**Hand-over after the customer visit: three-drawer chest with cane fronts**

The customer sells nursery furniture online. Parents want a white and natural-wood chest for baby clothes: three stacked drawers, with woven cane showing on the fronts. They expect 1,500 a year.

**Size and weight**
- At most 1,000 mm wide. Top between 700 and 900 mm high, so that a changing tray can lie on it.
- At most 650 mm from wall to pulls.
- At most 55 kg, for two people to lift.
- 90 mm clear underneath for a robot cleaner.

**Use**
- 8 kg of clothes in each drawer. Drawers open at least 350 mm to a stop, and close softly beside a sleeping baby.
- 20 kg anywhere on the top without it touching a drawer.
- Bedrooms are dry in winter and damp in summer. Drawers must not jam.
- It gets dragged, loaded, when rooms are rearranged.

**Safety**
- It will be anchored to the wall, over skirting boards up to 20 mm thick. Walls are masonry, or have studs at 400 mm centres.
- Until it is anchored, it must stand with any one loaded drawer fully open.
- The customer also wants the unanchored tip test of ASTM F2057-23. If that won't fit with the rest, they want to know.

**Delivery**
- Ships flat. Parents put it together with a screwdriver and a hex key.

**Cost and maker**
- Factory cost of 180 euros or less, packed.
- The maker is a small joinery that works boards and timber. There is no money for moulds or press tools, and nobody there weaves cane.

# The design

**What the brief turns into**

The loaded chest weighs up to 55 + 24 + 20 = 99 kg. I take four load cases:
- 200 N on the top at its front edge, where the sag matters, and 250 N as a margin.
- 200 N on a pull, for a jerked drawer.
- 300 N sideways at one foot, for a leg that catches on a rug.
- A 27 kg child on an open drawer, for tipping.

**Width, height and depth**

Width is limited by sag. The top must not come down on the upper drawer, and sag grows with the cube of the span. I choose 900 mm, which leaves 864 mm between the sides. At 1,000 mm the same front rail would sag 1.4 times as much.

The height is 785 mm: 100 mm under the frame, a 15 mm frame, 652 mm sides and an 18 mm top. Going to 900 mm would add about 3.6 kg of board before any deeper drawer boxes.

Depth follows the drawer slides. A 450 mm slide travels 400 mm and fits a 520 mm case. A 550 mm slide would need about 620 mm, and with 25 mm pulls and a 20 mm skirting gap that makes 665 mm, which is too much. A 500 mm slide fits, but makes the chest deeper and heavier, and the brief asks for only 350 mm of travel.

**Three fronts with nothing between them**

Rails between the drawers would stiffen the case, but two 18 mm rails with their gaps would cut each front from 214 to 200 mm. I leave them out. The fronts lie inset with 2.5 mm gaps.

Something else must then keep the case square. The 9 mm back is screwed to two cross rails 382 mm apart. With 200 N sideways at the top, 200 × 0.652 / 0.382 gives 341 N on each rail, or 85 N on each of its four screws.

**Board or solid wood**

Solid ash fronts would look good, but across the grain ash moves about 0.27% for each 1% of moisture. Over 214 mm and a 4% seasonal swing that is 2.3 mm, nearly the whole gap. Painted MDF avoids this and costs less, so it makes the case, fronts and drawer boxes. Ash is kept for the base frame, legs and pulls, where it is seen, and for the front rail, where stiffness counts.

That rail is 18 x 50 mm. Taken alone, with 200 N in the middle of 864 mm and wood at 9 GPa, it sags 1.6 mm. In MDF at 3 GPa the figure is 4.8 mm against a 2.5 mm gap, so the rail would depend on help from the top board, and MDF also creeps.

**Cane that can take a pull**

Cane stretched across an open frame is lighter, but leaves nothing behind a central pull and lets dust in. I lay it over a solid front instead. Bought webbing sits in a 1.6 mm recess, runs into a groove 4.6 mm wide and 8 mm deep, and is held there by glued bamboo splines. Nobody has to weave. The pull's two screws pass through the board from inside.

**Drawers that close quietly**

Wooden runners are cheap, but offer neither soft closing nor a dependable stop. Bought soft-close ball slides give both and are rated at 30 kg a pair, against 8 kg of clothes and a 7.4 kg drawer.

Each slide has 13.1 mm of side room, so the box is 838 mm wide. Its sides are 12 mm MDF, the back 18 mm so that it takes screws in its ends, and the bottom 6 mm in grooves. A stiffener under the bottom also ties the middle of the front to the drawer back. Without it, 200 N on the pull would bow the front, thinned by its cane recess and grooves, by about 9 mm between the drawer sides. With it, the back shares the load and the figure is about 5 mm.

**Base and legs**

Legs bolted straight to the case would rely on threads in MDF edges. I put a thin ash frame between them, with stopped half laps at the corners. The leg bolts clamp the laps, and the sides stand over the legs.

Each leg tapers from 60 to 30 mm on its two inner faces only, so one pattern serves all four corners. The foot stays at the outer corner, and the front edge of its pad is 6 mm behind the case front. A foot centred under the leg would move the tipping line back 15 mm and cost about 8 N m.

A 300 N push at a foot gives about 30 N m at the frame. The bolt works 25 mm from the edge that bears, so the threaded insert takes about 1.2 kN.

**Standing up and staying up**

Without ballast the case would weigh 26.3 kg with its centre 302 mm behind the front; each drawer weighs 7.4 kg with its centre at 205 mm. About the front edge of the pads, with one empty drawer out, 91 N m would hold the chest down. The 9 mm back helps: it weighs about 3.8 kg at the very rear.

That is too little for a 27 kg child on the open front, who gives 265 N × 0.406 m = 108 N m. So each cross rail carries a steel bar of 760 x 50 x 10 mm on its front face, behind the drawers. The two weigh 6.0 kg and add 6.0 × 9.81 × 0.474 = 28 N m, which makes 119 N m. The factory screws them on, so that nobody can leave them out.

Two slotted steel brackets 400 mm apart slide out up to 25 mm from under the top to meet the wall. Their wall screws sit 60 mm below the top board, so with the drawers out a driver reaches them under the 50 mm front rail, through notches in the back. With three loaded drawers open and a child on one, each bracket takes about (108 + 42 − 61) / 0.707 / 2 = 63 N.

**How it is made**

At 1,500 a year, saws, a router and boring jigs are enough.
- **Panels:** cut from stock sheet. The edges of the top, sides and fronts are eased so that paint holds.
- **Base rails:** planed strip with routed laps. Both halves of the joint have 6 mm corners to suit the cutter.
- **Legs:** sawn square, then tapered in a jig.
- **Pulls:** routed from strip.
- **Splines:** chopped from bought strip.

Slides, cams, dowels, inserts, brackets, webbing and screws are bought, and so are the ballast bars, cut and drilled. One 15 mm cam system serves both the case and the drawers.

**Order of assembly**

The factory glues the base frame, fits the leg inserts and pads, screws the ballast bars to the cross rails, and canes the fronts. At home:
1. Screw the slides to the sides, and join the sides with the front and cross rails.
2. Screw the sides to the base frame and bolt on the legs.
3. Slide the back down its grooves.
4. Fit the brackets to the top and lock the top down. Square the case and screw the back to the cross rails.
5. Anchor the chest to the wall.
6. Build the drawers and push them in.

**Check against the brief**

- **Width, height:** met, 900 and 785 mm.
- **Wall to pulls:** met, 25 + 520 + 20 = 565 mm.
- **Mass:** to be checked against 55 kg. The chest is 54.5 kg as drawn, with 6.0 kg of ballast. That leaves 0.5 kg for the interlock and for any more ballast that the carpet test asks for.
- **Clear underneath:** met, 100 mm.
- **Drawer travel and soft closing:** met, 400 mm to the slide's own stop, with its own damper.
- **8 kg a drawer:** met by the slides. Long-term sag of the bottom is to be tested.
- **20 kg on the top:** the rail alone gives 1.6 mm against 2.5. To be tested at the front edge, with creep.
- **Seasons:** to be tested. MDF fronts remove the main cause of jamming.
- **Dragging:** to be tested. The insert in the leg's end grain is a weak spot: I estimate that it holds 2.4 kN against the 1.2 kN load.
- **Anchoring:** met for 20 mm skirting and 400 mm studs. The plugs supplied suit masonry only, and drilling the wall needs a drill.
- **One loaded drawer open, unanchored:** met, with 119 − 14 = 105 N m to spare.
- **ASTM F2057-23, unanchored:** missed. With the ballast, a 27 kg child on the only open front gives 108 N m against 119, and three open drawers with 8 kg in each leave 61 − 42 = 19 N m. The standard's 44.5 N horizontal pull, taken at the top edge, gives 44.5 × 0.785 = 35 N m, so it tips the chest with all three open, but not with one. A child on one of three open drawers tips it too, with 108 + 42 = 150 N m against 61. Passing takes a drawer interlock, which the model doesn't have yet. Still to be worked out is a catch that lets out one drawer at a time, suits the soft-close slides and weighs 0.5 kg or less. The standard's test on carpet is also still to be done: if carpet lifts the rear pads by 11 mm, the lean costs (535 N × 0.46 m + 265 N × 0.76 m) × 11 / 508 = 10 N m, nearly all of the 11 to spare. The customer must be told. Because the chest could fall on a child, the interlock must go in before release.
- **Flat packing, home tools:** met for the chest itself. The largest piece, the back, is 874 x 657 mm, the longest are 900 mm and the thickest, the legs, 60 mm. Every screw but the two in the wall has its hole drilled, and only the leg bolts need the hex key.
- **180 euros:** not costed, and the interlock and ballast must be counted in. MDF, three identical drawers, one leg pattern and stock fittings serve it.

design.py (build123d, millimetres) builds the pieces and their assembly, and ends with product, the parts list, where each made piece names the folder of its shop programs. Its other words: bodies: what moves as one, the first standing still; joins: how the copies of a body hold; joints: a tree, each at 0 in the pose drawn; stops: copies that meet at the end of a range; order: each copy with the way it comes from, and how far; show: about six seconds of the product at work; carries: the load of its use; yearly: how many are made in a year; spec: the ratings, loads, sizes and flows of such a product.

FILE: design.py
"""Flat-pack chest of three drawers with cane fronts."""

from collections import namedtuple

from build123d import *


# Case
WIDTH, DEPTH, HEIGHT = 900, 520, 785
BOARD, EASE = 18, 2
INNER_EASE = 1  # edges that a hand meets inside
GROOVE_D, GROOVE_PLAY = 6, 0.8
BACK_T, BACK_Y = 9, 507  # the back, which squares the case and weighs against open drawers, and its middle
BACK_SCREW_X = (-360, -120, 120, 360)
NOTCH_W, NOTCH_H, NOTCH_R = 45, 90, 10  # for the wall brackets
RAIL_H, RAIL_CAM_Z, RAIL_DOWEL_Z = 50, 18, 38  # front and cross rails
CROSS_RAIL_IN = 110  # from top and base, clear of the notches and of a key on the leg bolts
BALLAST_L, BALLAST_T, BALLAST_SCREW_X = 760, 10, (-300, -60, 60, 300)  # steel bars on the cross rails, between the cams
SETBACK = 2  # of front rail and slides behind the fronts
TOP_CAM_Y, CASE_DOWEL_Y, BASE_SCREW_Y = (70, 450), (102, 418), (134, 260, 386)
BRACKET_X, BRACKET_SCREW_Y = 200, (460, 484)  # for studs at 400 centres
SKIRTING, REACH = 20, 25  # the brackets' stand-off as set, and the most that their slots give

# Base
FRAME_T = 15
FRAME_W = 70
LAP_L, LAP_W, LAP_R = 54, 54, 6  # stopped half lap at each corner, clamped by the leg's bolt
LAP_PLAY, LAP_END = 0.1, 0.5  # in its width and at its tip
LEG_H, LEG_TOP, LEG_FOOT, LEG_FOOT_R, LEG_TOP_R = 98, 60, 30, 6, 3
LEG_BOLT, LEG_DOWEL = 32, 13  # from both outer faces
PAD_D, PAD_T = 18, 2

# Drawer fronts
DRAWERS, GAP, FRONT_EASE = 3, 2.5, 1
FIELD_W, FIELD_H = 786, 130
CANE_COLUMNS, CANE_ROWS, CANE_PITCH, CANE_HOLE = 59, 9, 13.1, 6.5
CANE_T, GLUE_ROOM = 1.6, 0.4
SPLINE_W = 3
SPLINE_D, SPLINE_NOSE, SPLINE_PLAY = 6, 2, 0.5
RELIEF_D, RELIEF_IN = 3, 1  # the groove's corners are drilled out for the square ends of the splines
PULL_L, PULL_H, PULL_D, PULL_R, PULL_LIP_R = 100, 26, 25, 20, 5
COVE_R, COVE_D, COVE_Y = 8, 4, 10  # finger hollow under the pull
PULL_CENTRES = 64

# Drawer boxes
WALL, BOX_L, BOX_H, BOX_LIFT, BOX_TAIL = 12, 450, 145, 8, 12
BOX_CAM_Z, BOX_SCREW_Z, BOX_SLIDE_Z = (45, 125), (40, 105), 85
BOTTOM_T, STIFFENER_W = 6, 50

# Fittings: side-mounted 45 mm ball slide with holes on the 32 grid, 15 mm cam at 34, 6 x 30 dowel, M8 insert
# The slide takes a side room of 12.7 to 13.5, and is drawn as fitted in the middle of that.
SLIDE_L, SLIDE_H, SLIDE_T, SLIDE_HOLES, TRAVEL = 450, 45, 13.1, (35, 195, 387), 400
RUNNER_H, SLIDE_WEB, SLIDE_END, SLIDE_PLAY = 24, 3, 6, 0.1
CAM_D, CAM_AT, CAM_PLAY = 15, 34, 0.3
CAM_DEPTH, BOLT_WAY_D = {BOARD: 13.5, WALL: 9.5}, {BOARD: 8, WALL: 7}  # the Minifix 15 drilling pattern for each board
BOLT_D, BOLT_NECK, BOLT_HEAD, BOLT_THREAD, BOLT_THREAD_L = 6.5, 3.5, 3, 5, 11
DOWEL_D, DOWEL_L, DOWEL_IN_FACE = 6, 30, 12
INSERT_D, INSERT_L, WASHER_D, WASHER_T = 12, 25, 24, 2
BRACKET_L, BRACKET_H, BRACKET_W, BRACKET_T, SLOT_W, SLOT_WASHER_T = 100, 75, 30, 3, 5.5, 1.2
WALL_SCREW_Z = 60  # below the top, so that a driver passes under the front rail
WALL_SLOT, WALL_SCREW_L = 10, 50

# Sizes that follow
FRAME_Z = PAD_T + LEG_H
CASE_Z, TOP_Z = FRAME_Z + FRAME_T, HEIGHT - BOARD
INNER_W, SIDE_H = WIDTH - 2 * BOARD, TOP_Z - CASE_Z
TUCK = GROOVE_D - GROOVE_PLAY
BACK_W, BACK_H = INNER_W + 2 * TUCK, SIDE_H + TUCK
FRONT_RAIL = (BOARD + SETBACK + BOARD / 2, SIDE_H - RAIL_H)
CROSS_RAILS = [(BACK_Y - (BACK_T + BOARD) / 2, z) for z in (CROSS_RAIL_IN, SIDE_H - CROSS_RAIL_IN - RAIL_H)]
BACK_SCREWS = [(x, BACK_T / 2, z + RAIL_H / 2) for _, z in CROSS_RAILS for x in BACK_SCREW_X]
SHORT_L = DEPTH - 2 * FRAME_W
LAP_X, LAP_T = WIDTH / 2 - FRAME_W + LAP_W / 2, FRAME_T / 2
SIDE_SCREW_Y = (FRAME_W / 2, *BASE_SCREW_Y, DEPTH - FRAME_W / 2)  # the end ones tie the long rails to the sides above the legs
FRONT_W, FRONT_H = INNER_W - 2 * GAP, (SIDE_H - (DRAWERS + 1) * GAP) / DRAWERS
LEVELS = [GAP + i * (FRONT_H + GAP) for i in range(DRAWERS)]
CANE_W, CANE_H = FIELD_W - 2 * SPLINE_W, FIELD_H - 2 * SPLINE_W
ISLAND_W, ISLAND_H = CANE_W - 2 * CANE_T, CANE_H - 2 * CANE_T
FIELD_D = SPLINE_D + CANE_T + GLUE_ROOM
LONG_SPLINE_L, SHORT_SPLINE_L = FIELD_W - SPLINE_PLAY, CANE_H - SPLINE_PLAY
BOX_IN_W, BOX_IN_L = INNER_W - 2 * (SLIDE_T + WALL), BOX_L - BOX_TAIL - BOARD
WALL_X = (BOX_IN_W + WALL) / 2
BOTTOM_W, BOTTOM_L, BOTTOM_Z = BOX_IN_W + 2 * TUCK, BOX_IN_L + 2 * TUCK, BOARD + (BOTTOM_T + GROOVE_PLAY) / 2
SLIDE_Z = [z + BOX_LIFT + BOX_SLIDE_Z for z in LEVELS]
HANDS = LEFT, RIGHT = -1, 1
X, Y, Z = Vector(1, 0, 0), Vector(0, 1, 0), Vector(0, 0, 1)
ON_FLOOR = (Align.CENTER, Align.CENTER, Align.MIN)
FROM_EDGE = (Align.CENTER, Align.MIN, Align.MIN)

# Boring: each kind of hole as (purpose, diameter, depth, countersink), then each piece's holes
Holes = namedtuple("Holes", "purpose d depth sink way points")
DOWEL_FACE = ("dowel holes", DOWEL_D, DOWEL_IN_FACE, 0)
DOWEL_EDGE = ("dowel holes", DOWEL_D, DOWEL_L - DOWEL_IN_FACE + 1, 0)
BOLT_PILOT = ("cam bolt pilots", 3.5, BOLT_THREAD_L + 2, 0)
LEG_BOLT_WAY = ("leg bolt holes", 9, FRAME_T, 0)


def cam_bore(board):
    return "cam bores", CAM_D, CAM_DEPTH[board], 0


def bolt_way(board):
    return "cam bolt holes", BOLT_WAY_D[board], CAM_AT, 0


def screw_hole(screw, board):
    return "countersunk screw holes", screw + 0.5, board, 2 * screw


def pilot(screw, depth):
    return "screw pilots", round(0.7 * screw, 1), depth, 0


TOP_HOLES = [
    Holes(*BOLT_PILOT, Z, [(h * (WIDTH - BOARD) / 2, y, 0) for h in HANDS for y in TOP_CAM_Y]),
    Holes(*DOWEL_FACE, Z, [(h * (WIDTH - BOARD) / 2, y, 0) for h in HANDS for y in CASE_DOWEL_Y]),
    Holes(*pilot(4.2, 15), Z, [(h * BRACKET_X, y, 0) for h in HANDS for y in BRACKET_SCREW_Y])]
FRONT_RAIL_HOLES = [
    Holes(*cam_bore(BOARD), -Y, [(h * (INNER_W / 2 - CAM_AT), BOARD / 2, RAIL_CAM_Z) for h in HANDS]),
    *[Holes(*bolt_way(BOARD), -h * X, [(h * INNER_W / 2, 0, RAIL_CAM_Z)]) for h in HANDS],
    *[Holes(*DOWEL_EDGE, -h * X, [(h * INNER_W / 2, 0, RAIL_DOWEL_Z)]) for h in HANDS]]
CROSS_RAIL_HOLES = [
    *FRONT_RAIL_HOLES,
    Holes(*pilot(4.2, 12), Y, [(x, -BOARD / 2, RAIL_H / 2) for x in BACK_SCREW_X]),
    Holes(*pilot(4.2, 12), -Y, [(x, BOARD / 2, RAIL_H / 2) for x in BALLAST_SCREW_X])]
BACK_HOLES = [Holes("screw holes", 4.5, BACK_T, 0, -Y, BACK_SCREWS)]
LONG_RAIL_HOLES = [
    Holes(*LEG_BOLT_WAY, -Z, [(h * (WIDTH / 2 - LEG_BOLT), LEG_BOLT, FRAME_T) for h in HANDS]),
    Holes(*DOWEL_FACE, Z, [(h * (WIDTH / 2 - LEG_DOWEL), LEG_DOWEL, 0) for h in HANDS]),
    Holes(*screw_hole(4.5, FRAME_T), Z, [(h * (WIDTH - BOARD) / 2, SIDE_SCREW_Y[0], 0) for h in HANDS])]
SHORT_RAIL_HOLES = [
    Holes(*LEG_BOLT_WAY, -Z, [(h * (DEPTH / 2 - LEG_BOLT), LEG_BOLT, FRAME_T) for h in HANDS]),
    Holes(*DOWEL_FACE, -Z, [(y - DEPTH / 2, BOARD / 2, FRAME_T) for y in CASE_DOWEL_Y]),
    Holes(*screw_hole(4.5, FRAME_T), Z, [(y - DEPTH / 2, BOARD / 2, 0) for y in BASE_SCREW_Y])]
LEG_HOLES = [
    Holes("insert hole", 10, INSERT_L + 3, 0, -Z, [(LEG_BOLT, LEG_BOLT, LEG_H)]),
    Holes(*DOWEL_EDGE, -Z, [(LEG_DOWEL, LEG_DOWEL, LEG_H)])]
FRONT_HOLES = [
    Holes("corner reliefs", RELIEF_D, FIELD_D, 0, Y,
          [(h * (FIELD_W / 2 - RELIEF_IN), 0, FRONT_H / 2 + v * (FIELD_H / 2 - RELIEF_IN)) for h in HANDS for v in HANDS]),
    Holes(*BOLT_PILOT, -Y, [(h * WALL_X, BOARD, BOX_LIFT + z) for h in HANDS for z in BOX_CAM_Z] + [(0, BOARD, BOX_LIFT + BOARD / 2)]),
    Holes(*DOWEL_FACE, -Y, [(h * WALL_X, BOARD, BOX_LIFT + BOX_SLIDE_Z) for h in HANDS]),
    Holes(*screw_hole(4, BOARD), -Y, [(h * PULL_CENTRES / 2, BOARD, FRONT_H / 2) for h in HANDS])]
PULL_HOLES = [Holes(*pilot(4, 19), -Y, [(h * PULL_CENTRES / 2, 0, 0) for h in HANDS])]
DRAWER_BACK_HOLES = [
    Holes(*screw_hole(4, BOARD), -Y, [(0, BOARD, BOARD / 2)]),
    *[Holes(*pilot(4, 25), -h * X, [(h * BOX_IN_W / 2, BOARD / 2, z) for z in BOX_SCREW_Z]) for h in HANDS]]
STIFFENER_HOLES = [
    Holes(*cam_bore(BOARD), Z, [(0, CAM_AT, 0)]),
    Holes(*bolt_way(BOARD), Y, [(0, 0, BOARD / 2)]),
    Holes(*pilot(4, 19), -Y, [(0, BOX_IN_L, BOARD / 2)])]


def side_holes(hand):
    mid, rails = hand * BOARD / 2, (FRONT_RAIL, *CROSS_RAILS)
    return [
        Holes(*cam_bore(BOARD), hand * X, [(0, y, SIDE_H - CAM_AT) for y in TOP_CAM_Y]),
        Holes(*BOLT_PILOT, hand * X, [(0, y, z + RAIL_CAM_Z) for y, z in rails]),
        Holes(*DOWEL_FACE, hand * X, [(0, y, z + RAIL_DOWEL_Z) for y, z in rails]),
        Holes(*pilot(3.5, 14), hand * X, [(0, BOARD + SETBACK + y, z) for z in SLIDE_Z for y in SLIDE_HOLES]),
        Holes(*bolt_way(BOARD), -Z, [(mid, y, SIDE_H) for y in TOP_CAM_Y]),
        Holes(*DOWEL_EDGE, -Z, [(mid, y, SIDE_H) for y in CASE_DOWEL_Y]),
        Holes(*DOWEL_EDGE, Z, [(mid, y, 0) for y in CASE_DOWEL_Y]),
        Holes(*pilot(4.5, 31), Z, [(mid, y, 0) for y in SIDE_SCREW_Y])]


def drawer_side_holes(hand):
    return [
        Holes(*cam_bore(WALL), hand * X, [(0, CAM_AT, z) for z in BOX_CAM_Z]),
        Holes(*bolt_way(WALL), Y, [(hand * WALL / 2, 0, z) for z in BOX_CAM_Z]),
        Holes(*DOWEL_EDGE, Y, [(hand * WALL / 2, 0, BOX_SLIDE_Z)]),
        Holes(*pilot(3.5, 9.5), -hand * X, [(hand * WALL, SETBACK + y, BOX_SLIDE_Z) for y in SLIDE_HOLES]),
        Holes(*screw_hole(4, WALL), -hand * X, [(hand * WALL, BOX_IN_L + BOARD / 2, z) for z in BOX_SCREW_Z])]


# Grooves for the thin panels: the width, and the two ends of the middle line on the face
Groove = namedtuple("Groove", "width ends")
BACK_GROOVE_W, GROOVE_W = BACK_T + GROOVE_PLAY, BOTTOM_T + GROOVE_PLAY
TOP_GROOVE = Groove(BACK_GROOVE_W, [(h * (BACK_W / 2 + GROOVE_PLAY), BACK_Y, 0) for h in HANDS])
SIDE_GROOVE = Groove(BACK_GROOVE_W, [(0, BACK_Y, z) for z in (-BACK_GROOVE_W, SIDE_H + BACK_GROOVE_W)])
FRONT_GROOVE = Groove(GROOVE_W, [(h * (BOTTOM_W + GROOVE_W) / 2, BOARD, BOX_LIFT + BOTTOM_Z) for h in HANDS])
DRAWER_SIDE_GROOVE = Groove(GROOVE_W, [(0, y, BOTTOM_Z) for y in (-GROOVE_W, BOX_L + GROOVE_W)])
DRAWER_BACK_GROOVE = Groove(GROOVE_W, [(h * (BOX_IN_W / 2 + GROOVE_W), 0, BOTTOM_Z) for h in HANDS])


def bore(table):
    for holes in table:
        with Locations(*[Plane(p, z_dir=-holes.way) for p in holes.points]):
            if holes.sink:
                CounterSinkHole(holes.d / 2, holes.sink / 2, holes.depth, 90)
            else:
                Hole(holes.d / 2, holes.depth)


def groove(line, way):
    a, b = map(Vector, line.ends)
    with BuildSketch(Plane((a + b) / 2, x_dir=b - a, z_dir=way)) as slot:
        SlotCenterToCenter((b - a).length, line.width)
    extrude(slot.sketch, GROOVE_D, dir=way, mode=Mode.SUBTRACT)


def make_top():
    with BuildPart() as top:
        Box(WIDTH, DEPTH, BOARD, align=FROM_EDGE)
        fillet(top.edges(), EASE)
        groove(TOP_GROOVE, Z)
        bore(TOP_HOLES)
    return top.part


def make_side(hand):
    with BuildPart() as side:
        with Locations((hand * BOARD / 2, 0, 0)):
            Box(BOARD, DEPTH, SIDE_H, align=FROM_EDGE)
        fillet(side.edges(), EASE)
        groove(SIDE_GROOVE, hand * X)
        bore(side_holes(hand))
    return side.part


def make_left_side():
    return make_side(LEFT)


def make_right_side():
    return make_side(RIGHT)


def make_rail(holes):
    with BuildPart() as rail:
        Box(INNER_W, BOARD, RAIL_H, align=ON_FLOOR)
        fillet(rail.edges().filter_by(Axis.X).group_by(Axis.Z)[0], INNER_EASE)
        bore(holes)
    return rail.part


def make_front_rail():
    """Solid wood, to keep the loaded top off the upper drawer."""
    return make_rail(FRONT_RAIL_HOLES)


def make_cross_rail():
    """The back is screwed to two of these, and so holds the case square."""
    return make_rail(CROSS_RAIL_HOLES)


def make_back():
    with BuildPart() as back:
        with BuildSketch(Plane.XZ):
            Rectangle(BACK_W, BACK_H, align=(Align.CENTER, Align.MIN))
            with Locations(*[(h * BRACKET_X, BACK_H) for h in HANDS]):
                RectangleRounded(NOTCH_W, 2 * NOTCH_H, NOTCH_R, mode=Mode.SUBTRACT)
        extrude(amount=BACK_T / 2, both=True)
        bore(BACK_HOLES)
    return back.part


def make_long_rail():
    with BuildPart() as rail:
        Box(WIDTH, FRAME_W, FRAME_T, align=FROM_EDGE)
        fillet(rail.edges().filter_by_position(Axis.Y, 0, FRAME_W / 2), EASE)
        with BuildSketch(Plane((0, FRAME_W, FRAME_T))) as pockets:
            Rectangle(WIDTH, FRAME_W, align=(Align.CENTER, Align.MIN))
            with GridLocations(2 * LAP_X, 0, 2, 1):
                Rectangle(LAP_W + LAP_PLAY, LAP_L + LAP_END, align=(Align.CENTER, Align.MAX))
            fillet([v for v in pockets.vertices() if v.Y < -1 or LAP_X < abs(v.X) < WIDTH / 2 - 1], LAP_R)
        extrude(amount=-LAP_T, mode=Mode.SUBTRACT)
        bore(LONG_RAIL_HOLES)
    return rail.part


def make_short_rail():
    with BuildPart() as rail:
        Box(SHORT_L, FRAME_W, FRAME_T, align=FROM_EDGE)
        fillet(rail.edges().filter_by(Axis.X).group_by(Axis.Y)[0], EASE)
        with BuildSketch(Plane((0, FRAME_W, FRAME_T))) as laps:
            Rectangle(SHORT_L + 2 * LAP_L, LAP_W, align=(Align.CENTER, Align.MAX))
            Rectangle(SHORT_L, FRAME_W - EASE, align=(Align.CENTER, Align.MAX))
            fillet([v for v in laps.vertices() if v.Y > -LAP_W - 1], LAP_R)
        extrude(amount=-LAP_T)
        bore(SHORT_RAIL_HOLES)
    return rail.part


def make_leg():
    """Upright on its two outer faces and tapered on the inner ones, so that one leg serves all corners."""
    with BuildPart() as leg:
        with BuildSketch(Plane.YZ) as profile:
            Polygon((0, 0), (LEG_FOOT, 0), (LEG_TOP, LEG_H), (0, LEG_H), align=None)
            fillet(profile.vertices().group_by(Axis.Y)[0], LEG_FOOT_R)
            fillet(profile.vertices().group_by(Axis.Y)[-1], LEG_TOP_R)
        extrude(amount=LEG_TOP)
        fillet(leg.faces().sort_by(Axis.X)[0].edges(), EASE)
        mirror(about=Plane((0, 0, 0), z_dir=X - Y), mode=Mode.INTERSECT)
        bore(LEG_HOLES)
    return leg.part


def make_drawer_front():
    field = Plane.XZ.shift_origin((0, 0, FRONT_H / 2))
    with BuildPart() as front:
        Box(FRONT_W, BOARD, FRONT_H, align=FROM_EDGE)
        fillet(front.edges(), FRONT_EASE)
        with BuildSketch(field):
            Rectangle(FIELD_W, FIELD_H)
            Rectangle(ISLAND_W, ISLAND_H, mode=Mode.SUBTRACT)
        extrude(amount=-FIELD_D, mode=Mode.SUBTRACT)
        with BuildSketch(field):
            Rectangle(ISLAND_W, ISLAND_H)
        extrude(amount=-CANE_T, mode=Mode.SUBTRACT)
        groove(FRONT_GROOVE, -Y)
        bore(FRONT_HOLES)
    return front.part


# The spline's section as (depth, width): its wedge leads it in over the cane
SPLINE_HALF = [(0, SPLINE_W / 2), (SPLINE_D / 2, SPLINE_W / 2), (SPLINE_D, SPLINE_NOSE / 2)]
SPLINE_SECTION = [(y, -z) for y, z in SPLINE_HALF] + SPLINE_HALF[::-1]


def make_spline(length):
    with BuildPart() as spline:
        with BuildSketch(Plane.YZ):
            Polygon(*SPLINE_SECTION, align=None)
        extrude(amount=length / 2, both=True)
    return spline.part


def make_long_spline():
    return make_spline(LONG_SPLINE_L)


def make_short_spline():
    return make_spline(SHORT_SPLINE_L)


def make_pull():
    with BuildPart() as pull:
        Box(PULL_L, PULL_D, PULL_H, align=(Align.CENTER, Align.MAX, Align.CENTER))
        fillet(pull.edges().filter_by(Axis.X).group_by(Axis.Z)[-1].sort_by(Axis.Y)[0], PULL_R)
        fillet(pull.edges().filter_by(Axis.X).group_by(Axis.Z)[0].sort_by(Axis.Y)[0], PULL_LIP_R)
        with BuildSketch(Plane.XZ):
            SlotOverall(PULL_L, PULL_H)
        extrude(amount=PULL_D, mode=Mode.INTERSECT)
        with Locations((0, -COVE_Y, COVE_D - COVE_R - PULL_H / 2)):
            Cylinder(COVE_R, PULL_L, rotation=(0, 90, 0), mode=Mode.SUBTRACT)
        bore(PULL_HOLES)
    return pull.part


def make_drawer_side(hand):
    with BuildPart() as side:
        with Locations((hand * WALL / 2, 0, 0)):
            Box(WALL, BOX_L, BOX_H, align=FROM_EDGE)
        fillet(side.edges().filter_by(Axis.Y).group_by(Axis.Z)[-1], INNER_EASE)
        groove(DRAWER_SIDE_GROOVE, hand * X)
        bore(drawer_side_holes(hand))
    return side.part


def make_left_drawer_side():
    return make_drawer_side(LEFT)


def make_right_drawer_side():
    return make_drawer_side(RIGHT)


def make_drawer_back():
    with BuildPart() as back:
        Box(BOX_IN_W, BOARD, BOX_H, align=FROM_EDGE)
        fillet(back.edges().filter_by(Axis.X).group_by(Axis.Z)[-1], INNER_EASE)
        groove(DRAWER_BACK_GROOVE, Y)
        bore(DRAWER_BACK_HOLES)
    return back.part


def make_drawer_bottom():
    with BuildPart() as bottom:
        Box(BOTTOM_W, BOTTOM_L, BOTTOM_T, align=FROM_EDGE)
    return bottom.part


def make_stiffener():
    with BuildPart() as stiffener:
        Box(STIFFENER_W, BOX_IN_L, BOARD, align=FROM_EDGE)
        bore(STIFFENER_HOLES)
    return stiffener.part

# Bought parts


def make_cane():
    """Open webbing: two courses of diagonal strands over paired weft and warp leave eight-sided holes."""
    pair = CANE_PITCH - CANE_HOLE  # a pair of strands is one band, and the courses lie flat
    slant, slants = CANE_PITCH / 2**0.5, CANE_COLUMNS + CANE_ROWS
    courses = [(45, slant, slants, slant - CANE_HOLE), (-45, slant, slants, slant - CANE_HOLE),
               (90, CANE_PITCH, CANE_ROWS + 1, pair), (0, CANE_PITCH, CANE_COLUMNS + 1, pair)]
    thick = CANE_T / len(courses)
    with BuildPart() as cane:
        with BuildSketch(Plane.XZ):
            Rectangle(CANE_W, CANE_H)
            Rectangle(ISLAND_W, ISLAND_H, mode=Mode.SUBTRACT)
        extrude(amount=-SPLINE_D)  # the edge runs down the groove's inner wall
        with BuildSketch(Plane.XZ.offset(-SPLINE_D)):
            Rectangle(FIELD_W, FIELD_H)
            Rectangle(ISLAND_W, ISLAND_H, mode=Mode.SUBTRACT)
        extrude(amount=-CANE_T)  # and turns under the spline
    strands = []
    for k, (angle, pitch, count, width) in enumerate(courses):
        with BuildPart() as course:
            with BuildSketch(Plane.XZ.offset(-k * thick)):
                with Locations(Rot(Z=angle)), GridLocations(pitch, 0, count, 1):
                    Rectangle(width, 2 * CANE_W)
                Rectangle(ISLAND_W, ISLAND_H, mode=Mode.INTERSECT)
                with GridLocations(PULL_CENTRES, 0, 2, 1):
                    Circle(2.25, mode=Mode.SUBTRACT)
            extrude(amount=-thick)
        strands += course.solids()
    return Part([cane.solid(), *strands])

def make_slide_channel():
    """Fixed member."""
    # the middle member, the balls, the out stop and the closer lie inside it undrawn
    with BuildPart() as channel:
        Box(SLIDE_T - 1, SLIDE_L, SLIDE_H, align=(Align.MIN, Align.MIN, Align.CENTER))
        with BuildSketch(Plane.XZ):
            with Locations((SLIDE_WEB, 0)):
                Rectangle(SLIDE_T, RUNNER_H + 2 * SLIDE_PLAY, align=(Align.MIN, Align.CENTER))
            with Locations((SLIDE_T / 2, 0)):
                SlotCenterToCenter(RUNNER_H, SLIDE_WEB + 2 * SLIDE_PLAY, rotation=90)
        extrude(amount=SLIDE_END - SLIDE_L, mode=Mode.SUBTRACT)
        bore([Holes("screws", 3.8, SLIDE_WEB, 7, -X, [(SLIDE_WEB, y, 0) for y in SLIDE_HOLES])])
    return channel.part


def make_slide_runner():
    """Drawer member."""
    with BuildPart() as runner:
        with BuildSketch(Plane.XZ):
            with Locations((SLIDE_T, 0)):
                Rectangle(SLIDE_T / 2, RUNNER_H, align=(Align.MAX, Align.CENTER))
            with Locations((SLIDE_T / 2, 0)):
                SlotCenterToCenter(RUNNER_H, SLIDE_WEB, rotation=90)
                Rectangle(SLIDE_T - 2 * SLIDE_WEB, RUNNER_H - 2 * SLIDE_WEB, mode=Mode.SUBTRACT)
        extrude(amount=SLIDE_END - SLIDE_L)
        bore([Holes("screws", 3.8, SLIDE_WEB, 7, X, [(SLIDE_T - SLIDE_WEB, y, 0) for y in SLIDE_HOLES])])
    return runner.part


def turned(*profile):
    """A round fitting about z, from its (radius, z) outline."""
    with BuildPart() as fitting:
        with BuildSketch(Plane.XZ):
            Polygon(*profile, align=None)
        revolve()
    return fitting.part


def make_cam_bolt():
    r, neck, thread, under = BOLT_D / 2, BOLT_NECK / 2, BOLT_THREAD / 2, CAM_AT - BOLT_HEAD
    shank = CAM_AT - CAM_D / 2 - 1
    return turned((0, -BOLT_THREAD_L), (thread, -BOLT_THREAD_L), (thread, 0), (r, 0), (r, shank), (neck, shank), (neck, under), (r, under), (r, CAM_AT), (0, CAM_AT))


def make_cam(board):
    """Drawn locked, on its bolt's origin."""
    under = CAM_DEPTH[board] - board / 2
    with BuildPart() as cam:
        with BuildSketch(Plane.YZ.offset(-under)):
            with Locations((0, CAM_AT - CAM_PLAY / 2)):
                Circle((CAM_D - CAM_PLAY) / 2)
        extrude(amount=CAM_DEPTH[board])
        with Locations((0, 0, CAM_AT - BOLT_HEAD)):
            Box(2 * under, BOLT_D + 0.4, 2 * BOLT_HEAD, align=ON_FLOOR, mode=Mode.SUBTRACT)
            Box(2 * under, BOLT_NECK + 0.2, CAM_D, align=(Align.CENTER, Align.CENTER, Align.MAX), mode=Mode.SUBTRACT)
        with Locations((board / 2, 0, CAM_AT)):
            Box(3, 7, 1.2, mode=Mode.SUBTRACT)
            Box(3, 1.2, 7, mode=Mode.SUBTRACT)
    return cam.part


def make_dowel():
    r, low, high = DOWEL_D / 2, -DOWEL_IN_FACE, DOWEL_L - DOWEL_IN_FACE
    return turned((0, low), (r - 0.5, low), (r, low + 1), (r, high - 1), (r - 0.5, high), (0, high))


def make_wood_screw(d, length):
    return turned((0, 0), (0, -length), (0.15, -length), (d / 2, 1.2 * d - length), (d / 2, -d / 2), (d, 0))


def make_pan_screw(d, length):
    return turned((0, -length), (0.1 * d, -length), (d / 2, 0.8 * d - length), (d / 2, 0), (0.95 * d, 0), (0.95 * d, d / 2), (0.6 * d, 0.8 * d), (0, 0.8 * d))


def make_leg_bolt():
    return turned((0, -35), (3.4, -35), (4, -34.4), (4, 0), (7, 0), (7, 0.7), (6.3, 1.8), (2.8, 4.4), (0, 4.4))


def make_ring(inner, outer, height):
    return turned((inner / 2, 0), (outer / 2, 0), (outer / 2, height), (inner / 2, height))


def make_insert():
    return turned((4, 0), (4, -INSERT_L), (INSERT_D / 2, -INSERT_L), (INSERT_D / 2, 0))


def make_pad():
    return turned((0, 0), (0, -PAD_T), (PAD_D / 2, -PAD_T), (PAD_D / 2, 0))


def make_bracket():
    """Slides out under the top to meet the wall over a skirting board."""
    front, rear = BRACKET_SCREW_Y[0] - DEPTH - REACH, BRACKET_SCREW_Y[1] - DEPTH
    with BuildPart() as bracket:
        Box(BRACKET_W, BRACKET_L, BRACKET_T, align=(Align.CENTER, Align.MAX, Align.MAX))
        Box(BRACKET_W, BRACKET_T, BRACKET_H, align=(Align.CENTER, Align.MAX, Align.MAX))
        with BuildSketch():
            SlotCenterPoint((0, (front + rear) / 2), (0, rear), SLOT_W)
        with BuildSketch(Plane.XZ):
            with Locations((0, -WALL_SCREW_Z)):
                SlotCenterToCenter(WALL_SLOT, SLOT_W, rotation=90)
        extrude(amount=BRACKET_T, both=True, mode=Mode.SUBTRACT)
    return bracket.part


def make_ballast():
    """Weighs against a child on an open drawer."""
    with BuildPart() as ballast:
        Box(BALLAST_L, BALLAST_T, RAIL_H, align=ON_FLOOR)
        bore([Holes("screw holes", 5, BALLAST_T, 0, -Y, [(x, BALLAST_T / 2, RAIL_H / 2) for x in BALLAST_SCREW_X])])
    return ballast.part


def at(point, out, face=None):
    """A fitting's place: its axis points out of the board that it is set in, and a cam opens toward face."""
    return Plane(point, x_dir=face, z_dir=out).location


if __name__ == "__main__":
    middle, side_x = Pos(0, DEPTH / 2, FRAME_Z), (WIDTH - BOARD) / 2
    corners = [Pos(x * WIDTH / 2, y, PAD_T) * Rot(Z=a) for x, y, a in ((LEFT, 0, 0), (RIGHT, 0, 90), (RIGHT, DEPTH, 180), (LEFT, DEPTH, 270))]
    rails = [(CASE_Z + z, y, face) for (y, z), face in zip((FRONT_RAIL, *CROSS_RAILS), (Y, -Y, -Y))]
    rail_places = [at((0, y, z), Z, face.cross(Z)) for z, y, face in rails]
    under_top = [at((h * BRACKET_X, y, TOP_Z - BRACKET_T), -Z) for h in HANDS for y in BRACKET_SCREW_Y]
    on_wall = [at((h * BRACKET_X, DEPTH + SKIRTING - BRACKET_T, TOP_Z - WALL_SCREW_Z), -Y) for h in HANDS]
    drawers = [Pos(0, 0, CASE_Z + z) for z in LEVELS]
    fields = [d * Pos(0, 0, FRONT_H / 2) for d in drawers]
    boxes = [d * Pos(0, BOARD, BOX_LIFT) for d in drawers]
    slides = [Pos(h * INNER_W / 2, BOARD + SETBACK, CASE_Z + z) * Rot(Y=90 + 90 * h) for z in SLIDE_Z for h in HANDS]
    rail_joints = [at((h * INNER_W / 2, y, z + RAIL_CAM_Z), -h * X, face) for h in HANDS for z, y, face in rails]
    top_joints = [at((h * side_x, y, TOP_Z), -Z, -h * X) for h in HANDS for y in TOP_CAM_Y]
    stiffener_joints = [b * at((0, 0, BOARD / 2), Y, -Z) for b in boxes]
    box_joints = [b * at((h * WALL_X, 0, z), Y, -h * X) for b in boxes for h in HANDS for z in BOX_CAM_Z]

    long_rail, short_rail, leg, cross_rail = make_long_rail(), make_short_rail(), make_leg(), make_cross_rail()
    front, cane, pull, long_spline, short_spline = make_drawer_front(), make_cane(), make_pull(), make_long_spline(), make_short_spline()
    left_wall, right_wall, drawer_back = make_left_drawer_side(), make_right_drawer_side(), make_drawer_back()
    bottom, stiffener, channel, runner = make_drawer_bottom(), make_stiffener(), make_slide_channel(), make_slide_runner()
    cam, drawer_cam, cam_bolt, dowel, bracket = make_cam(BOARD), make_cam(WALL), make_cam_bolt(), make_dowel(), make_bracket()
    ballast = make_ballast()
    leg_bolt, washer, insert, pad = make_leg_bolt(), make_ring(8.4, WASHER_D, WASHER_T), make_insert(), make_pad()
    pan_screw, wall_screw, slot_washer, plug = make_pan_screw(4.2, 19), make_pan_screw(4.8, WALL_SCREW_L), make_ring(5.3, 15, SLOT_WASHER_T), make_ring(3.5, 8, -40)
    base_screw, drawer_screw, case_screw, runner_screw = (make_wood_screw(*s) for s in ((4.5, 45), (4, 35), (3.5, 16), (3.5, 12)))

    assembly = Compound(children=[
        *[middle * Rot(Z=a) * Pos(0, -DEPTH / 2, 0) * long_rail for a in (0, 180)],  # Long base rail
        *[middle * Rot(Z=90 * h) * Pos(0, -WIDTH / 2, 0) * short_rail for h in HANDS],  # Short base rail
        *[c * leg for c in corners],  # Leg
        *[c * Pos(LEG_FOOT / 2, LEG_FOOT / 2, 0) * pad for c in corners],  # Felt pad
        *[c * Pos(LEG_BOLT, LEG_BOLT, LEG_H) * insert for c in corners],  # Leg insert
        *[c * Pos(LEG_BOLT, LEG_BOLT, LEG_H + FRAME_T) * washer for c in corners],  # Washer
        *[c * Pos(LEG_BOLT, LEG_BOLT, LEG_H + FRAME_T + WASHER_T) * leg_bolt for c in corners],  # Leg bolt
        Pos(-INNER_W / 2, 0, CASE_Z) * make_left_side(),  # Left side-1
        Pos(INNER_W / 2, 0, CASE_Z) * make_right_side(),  # Right side-1
        rail_places[0] * make_front_rail(),  # Front rail-1
        *[p * cross_rail for p in rail_places[1:]],  # Cross rail
        Pos(0, BACK_Y, CASE_Z) * make_back(),  # Back-1
        Pos(0, 0, TOP_Z) * make_top(),  # Top-1
        *[Pos(h * BRACKET_X, DEPTH + SKIRTING, TOP_Z) * bracket for h in HANDS],  # Wall bracket
        *[p * slot_washer for p in under_top + on_wall],  # Slot washer
        *[p * Pos(0, 0, SLOT_WASHER_T) * pan_screw for p in under_top],  # Pan screw
        *[Pos(0, BACK_Y, CASE_Z) * at(p, Y) * pan_screw for p in BACK_SCREWS],  # Pan screw
        *[p * Pos(0, (BOARD + BALLAST_T) / 2, 0) * ballast for p in rail_places[1:]],  # Ballast bar
        *[p * at((x, BOARD / 2 + BALLAST_T, RAIL_H / 2), Y) * pan_screw for p in rail_places[1:] for x in BALLAST_SCREW_X],  # Pan screw
        *[p * Pos(0, 0, SLOT_WASHER_T) * wall_screw for p in on_wall],  # Wall screw
        *[p * Pos(0, 0, -BRACKET_T) * plug for p in on_wall],  # Wall plug
        *[d * front for d in drawers],  # Drawer front
        *[f * cane for f in fields],  # Cane panel
        *[f * Pos(0, 0, h * (FIELD_H - SPLINE_W) / 2) * long_spline for f in fields for h in HANDS],  # Long spline
        *[f * Pos(h * (FIELD_W - SPLINE_W) / 2, 0, 0) * Rot(Y=90) * short_spline for f in fields for h in HANDS],  # Short spline
        *[f * pull for f in fields],  # Pull
        *[b * Pos(-BOX_IN_W / 2, 0, 0) * left_wall for b in boxes],  # Left drawer side
        *[b * Pos(BOX_IN_W / 2, 0, 0) * right_wall for b in boxes],  # Right drawer side
        *[b * Pos(0, BOX_IN_L, 0) * drawer_back for b in boxes],  # Drawer back
        *[b * Pos(0, -TUCK, BOARD) * bottom for b in boxes],  # Drawer bottom
        *[b * stiffener for b in boxes],  # Stiffener
        *[s * channel for s in slides],  # Slide channel
        *[s * runner for s in slides],  # Slide runner
        *[j * cam_bolt for j in rail_joints + top_joints + stiffener_joints + box_joints],  # Cam bolt
        *[j * cam for j in rail_joints + top_joints + stiffener_joints],  # Cam
        *[j * drawer_cam for j in box_joints],  # Drawer cam
        *[c * at((LEG_DOWEL, LEG_DOWEL, LEG_H), -Z) * dowel for c in corners],  # Dowel
        *[at((h * side_x, y, CASE_Z), Z) * dowel for h in HANDS for y in CASE_DOWEL_Y],  # Dowel
        *[at((h * INNER_W / 2, y, z + RAIL_DOWEL_Z), -h * X) * dowel for h in HANDS for z, y, _ in rails],  # Dowel
        *[at((h * side_x, y, TOP_Z), -Z) * dowel for h in HANDS for y in CASE_DOWEL_Y],  # Dowel
        *[b * at((h * WALL_X, 0, BOX_SLIDE_Z), Y) * dowel for b in boxes for h in HANDS],  # Dowel
        *[at((h * side_x, y, FRAME_Z), -Z) * base_screw for h in HANDS for y in SIDE_SCREW_Y],  # Base screw
        *[s * at((SLIDE_WEB, y, 0), X) * case_screw for s in slides for y in SLIDE_HOLES],  # Case screw
        *[s * at((SLIDE_T - SLIDE_WEB, y, 0), -X) * runner_screw for s in slides for y in SLIDE_HOLES],  # Runner screw
        *[b * at((h * (BOX_IN_W / 2 + WALL), BOX_IN_L + BOARD / 2, z), h * X) * drawer_screw for b in boxes for h in HANDS for z in BOX_SCREW_Z],  # Drawer screw
        *[b * at((0, BOX_IN_L + BOARD, BOARD / 2), Y) * drawer_screw for b in boxes],  # Drawer screw
        *[f * at((h * PULL_CENTRES / 2, BOARD, 0), Y) * drawer_screw for f in fields for h in HANDS],  # Drawer screw
    ])


def copies(name, first, count=1):
    return [f"{name}-{first + k}" for k in range(count)]


def put(names, way, travel=40):
    return {"put": names, "from": list(way), "travel": travel}


def slide_steps(hand):
    numbers = [2 * i + (hand == RIGHT) for i in range(DRAWERS)]
    return [put([f"Slide channel-{n + 1}" for n in numbers], -hand * X),
            put([c for n in numbers for c in copies("Case screw", 3 * n + 1, 3)], -hand * X)]


def cross_rail_steps(n):
    """The rail comes with its ballast already screwed on."""
    return [{"group": f"cross rail {n}", "steps": [
                {"put": [f"Cross rail-{n}"]}, put([f"Ballast bar-{n}"], -Y), put(copies("Pan screw", 4 * n + 9, 4), -Y)]},
            put([f"@cross rail {n}"], X)]


def leg_steps(n, hand):
    """The leg goes on from below; its washer and bolt come in through the open front."""
    way_in = [[0, 0, 40], [-60 * hand, 0, 0], [0, -DEPTH, 0]]
    return [{"group": f"leg {n}", "steps": [{"put": [f"Leg-{n}"]}, put([f"Leg insert-{n}"], Z), put([f"Felt pad-{n}"], -Z)]},
            put([f"@leg {n}"], -Z), {"put": [f"Washer-{n}"], "path": way_in}, {"put": [f"Leg bolt-{n}"], "path": way_in}]


def drawer_steps(i):
    """The front with its cane and pull, then the box that is locked to it."""
    def own(name, count=1, after=0):
        return copies(name, after + i * count + 1, count)
    screws, cams, runners, runner_screws = own("Drawer screw", 4), own("Drawer cam", 4), own("Slide runner", 2), own("Runner screw", 6)
    return [
        {"group": f"front {i + 1}", "steps": [
            {"put": own("Drawer front")}, put(own("Cane panel"), -Y), put(own("Long spline", 2), -Y), put(own("Short spline", 2), -Y),
            put(own("Pull"), -Y), put(own("Drawer screw", 2, 15), Y),
            put(own("Cam bolt", 1, 10) + own("Cam bolt", 4, 13), Y), put(own("Dowel", 2, 18), Y)]},
        {"put": own("Drawer back")},
        put(own("Left drawer side"), -X), put(screws[:2], -X), put(own("Right drawer side"), X), put(screws[2:], X),
        put(own("Drawer bottom"), -Y, BOX_L), put(own("Stiffener"), -Z), put(own("Drawer screw", 1, 12), Y),
        put([f"@front {i + 1}"], -Y), put(cams[:2], X), put(cams[2:], -X), put(own("Cam", 1, 10), -Z),
        put(runners[:1], -X), put(runner_screws[:3], -X), put(runners[1:], X), put(runner_screws[3:], X)]


def all_put(steps):
    return [c for s in steps for c in (all_put(s["steps"]) if "group" in s else s["put"]) if c[0] != "@"]


def made(names, material, finish):
    return {name: {"folder": name.lower().replace(" ", "_"), "material": material, "finish": finish} for name in names}


WHITE, RATTAN = "#f4f4f2 paint", "#dfc08e rattan"
HONEY = "oak"
TIMBER = "ash"
SPLINE_STOCK = "bamboo"
SLIDE = "soft-close ball slide 450 x 45, travel 400, 30 kg a pair"
CONNECTOR = "cam lock connector 15: cam to suit the board, and bolt 34"
PAINTED = ["Top", "Left side", "Right side", "Cross rail", "Back", "Drawer front", "Left drawer side", "Right drawer side", "Drawer back", "Drawer bottom", "Stiffener"]
NAMES = ["bottom drawer", "middle drawer", "top drawer"]

product = {
    "name": "Three-drawer chest with cane fronts",
    "yearly": 1500,
    "pieces": {
        **made(PAINTED, "MDF", WHITE),
        **made(["Long base rail", "Short base rail", "Front rail", "Leg", "Pull"], TIMBER, HONEY),
        **made(["Long spline", "Short spline"], SPLINE_STOCK, RATTAN),
        "Cane panel": {"bought": "open cane webbing, 13 mm repeat, cut from the roll", "material": "rattan", "finish": RATTAN, "grams": 50},
        "Slide channel": {"bought": SLIDE, "material": "steel", "finish": "zinc steel", "grams": 400},
        "Slide runner": {"bought": SLIDE, "material": "steel", "finish": "zinc steel", "grams": 150},
        "Cam": {"bought": CONNECTOR, "material": "zinc", "finish": "zinc steel", "grams": 6},
        "Drawer cam": {"bought": CONNECTOR, "material": "zinc", "finish": "zinc steel", "grams": 4},
        "Cam bolt": {"bought": CONNECTOR, "material": "steel", "finish": "zinc steel", "grams": 8,
                     "threads": [{"male": True, "d": BOLT_THREAD, "pitch": -2, "from": [0, 0, 0], "to": [0, 0, -BOLT_THREAD_L]}]},
        "Dowel": {"bought": "fluted beech dowel 6 x 30", "material": "beech", "finish": "beech", "grams": 0.6},
        "Leg insert": {"bought": "screw-in insert for wood M8 x 25", "material": "steel", "finish": "zinc steel", "grams": 8,
                       "threads": [{"male": True, "d": INSERT_D, "pitch": -3, "from": [0, 0, 0], "to": [0, 0, -INSERT_L]},
                                   {"male": False, "d": 8, "pitch": 1.25, "from": [0, 0, 0], "to": [0, 0, -INSERT_L]}]},
        "Leg bolt": {"bought": "ISO7380 M8x35", "finish": "stainless steel"},
        "Washer": {"bought": "large washer ISO 7093, 8.4 x 24 x 2", "material": "stainless steel", "finish": "stainless steel", "grams": 6},
        "Base screw": {"bought": "WOOD 4.5x45", "finish": "stainless steel"},
        "Drawer screw": {"bought": "WOOD 4x35", "finish": "stainless steel"},
        "Case screw": {"bought": "WOOD 3.5x16", "finish": "stainless steel"},
        "Runner screw": {"bought": "WOOD 3.5x12", "finish": "stainless steel"},
        "Pan screw": {"bought": "TAPPING 4.2x19", "finish": "stainless steel"},
        "Wall bracket": {"bought": "slotted angle bracket 100 x 75 x 30 x 3", "material": "steel", "finish": "zinc steel", "grams": 110},
        "Ballast bar": {"bought": "steel flat 50 x 10, cut to 760, drilled and zinc-plated", "material": "steel", "finish": "zinc steel", "grams": 2980},
        "Slot washer": {"bought": "large washer ISO 7093, 5.3 x 15 x 1.2", "material": "stainless steel", "finish": "stainless steel", "grams": 1.5},
        "Wall screw": {"bought": "TAPPING 4.8x50", "finish": "stainless steel"},
        "Wall plug": {"bought": "nylon wall plug 8 x 40", "material": "PA6", "finish": "grey plastic", "grams": 1.5},
        "Felt pad": {"bought": "self-adhesive felt pad 18 x 2", "material": "felt", "finish": "#b99a6b felt", "grams": 0.2}},
    "bodies": {"case": [], **{name: all_put(drawer_steps(i)) for i, name in enumerate(NAMES)}},
    # Each cam is turned tight on its bolt, and the fluted dowels are a dry push fit; neither is listed as a join
    "joins": [
        *[[a, b, "glue"] for a in copies("Short base rail", 1, 2) for b in copies("Long base rail", 1, 2)],
        *[[f"Felt pad-{n}", f"Leg-{n}", "glue"] for n in range(1, 5)],
        *[[c, f"Drawer front-{i + 1}", "glue"] for i in range(DRAWERS)
          for c in [f"Cane panel-{i + 1}", *copies("Long spline", 2 * i + 1, 2), *copies("Short spline", 2 * i + 1, 2)]]],
    # The slide's middle member guides the drawer to its out stop, its release lever lets the drawer in and out,
    # and its closer holds it shut; only the rear stop is named
    "joints": [{"name": name, "type": "slide", "on": "case", "moves": name, "at": [0, BOARD, CASE_Z + z], "axis": [0, -1, 0], "range": [0, TRAVEL]}
               for name, z in zip(NAMES, SLIDE_Z)],
    "stops": [{"joint": name, "at": 0, "between": [f"Slide runner-{2 * i + 1}", f"Slide channel-{2 * i + 1}"]} for i, name in enumerate(NAMES)],
    "order": [
        {"put": ["Long base rail-1"]}, put(copies("Short base rail", 1, 2), Z), put(["Long base rail-2"], -Z),
        put(copies("Dowel", 5, 4), Z),
        {"group": "right side", "steps": [
            {"put": ["Right side-1"]}, *slide_steps(RIGHT), put(copies("Cam bolt", 4, 3) + copies("Dowel", 12, 3), -X)]},
        {"group": "sides", "steps": [
            {"put": ["Left side-1"]}, *slide_steps(LEFT), put(copies("Cam bolt", 1, 3) + copies("Dowel", 9, 3), X),
            put(["Front rail-1"], X), *cross_rail_steps(1), *cross_rail_steps(2), put(["@right side"], X),
            put(["Cam-1", "Cam-4"], Y), put(copies("Cam", 2, 2) + copies("Cam", 5, 2), -Y)]},
        put(["@sides"], Z), put(copies("Base screw", 1, 10), -Z, 60), put(copies("Dowel", 1, 4), -Z),
        *[step for n, hand in enumerate((LEFT, RIGHT, RIGHT, LEFT), 1) for step in leg_steps(n, hand)],
        put(["Back-1"], Z, BACK_H + 10),
        {"group": "top", "steps": [
            {"put": ["Top-1"]}, put(copies("Cam bolt", 7, 4) + copies("Dowel", 15, 4) + copies("Wall bracket", 1, 2), -Z),
            put(copies("Slot washer", 1, 4), -Z), put(copies("Pan screw", 1, 4), -Z)]},
        put(["@top"], Z, 100),
        *[{"put": copies("Cam", first, 2), "path": [[-40 * h, 0, 0], [0, 0, -60], [0, -DEPTH, 0]]} for first, h in ((7, LEFT), (9, RIGHT))],
        put(copies("Pan screw", 5, 8), Y),
        put(copies("Wall plug", 1, 2), Y), put(copies("Slot washer", 5, 2), -Y, 600), put(copies("Wall screw", 1, 2), -Y, 600),
        *[step for i, name in enumerate(NAMES) for step in ({"group": name, "steps": drawer_steps(i)}, put([f"@{name}"], -Y, DEPTH))]],

    "show": [{"move": {"top drawer": 380}, "seconds": 1.4}, {"move": {"top drawer": 0, "middle drawer": 300}, "seconds": 1.5},
             {"move": {"middle drawer": 0, "bottom drawer": 380}, "seconds": 1.5}, {"move": {"bottom drawer": 50}, "seconds": 0.8},
             {"move": {"bottom drawer": 0}, "seconds": 0.9}],
    "carries": [{"on": ["Top-1"], "newtons": 250}, *[{"on": [c], "newtons": 100} for c in copies("Drawer bottom", 1, DRAWERS)]],
    # The depth counts the pulls and the wall screws.
    "spec": {"size": [WIDTH, PULL_D + DEPTH + SKIRTING + WALL_SCREW_L - BRACKET_T - SLOT_WASHER_T, HEIGHT], "grams": 54500,
             "loads": [{"on": "Leg-1", "newtons": 300, "way": [0, 1, 0], "at": [(LEG_FOOT - WIDTH) / 2, 0, 10]},
                       {"on": "Pull-3", "newtons": 200, "way": [0, -1, 0]},
                       {"on": "Top-1", "newtons": 250, "way": [0, 0, -1], "at": [0, 50, HEIGHT]}]},
}
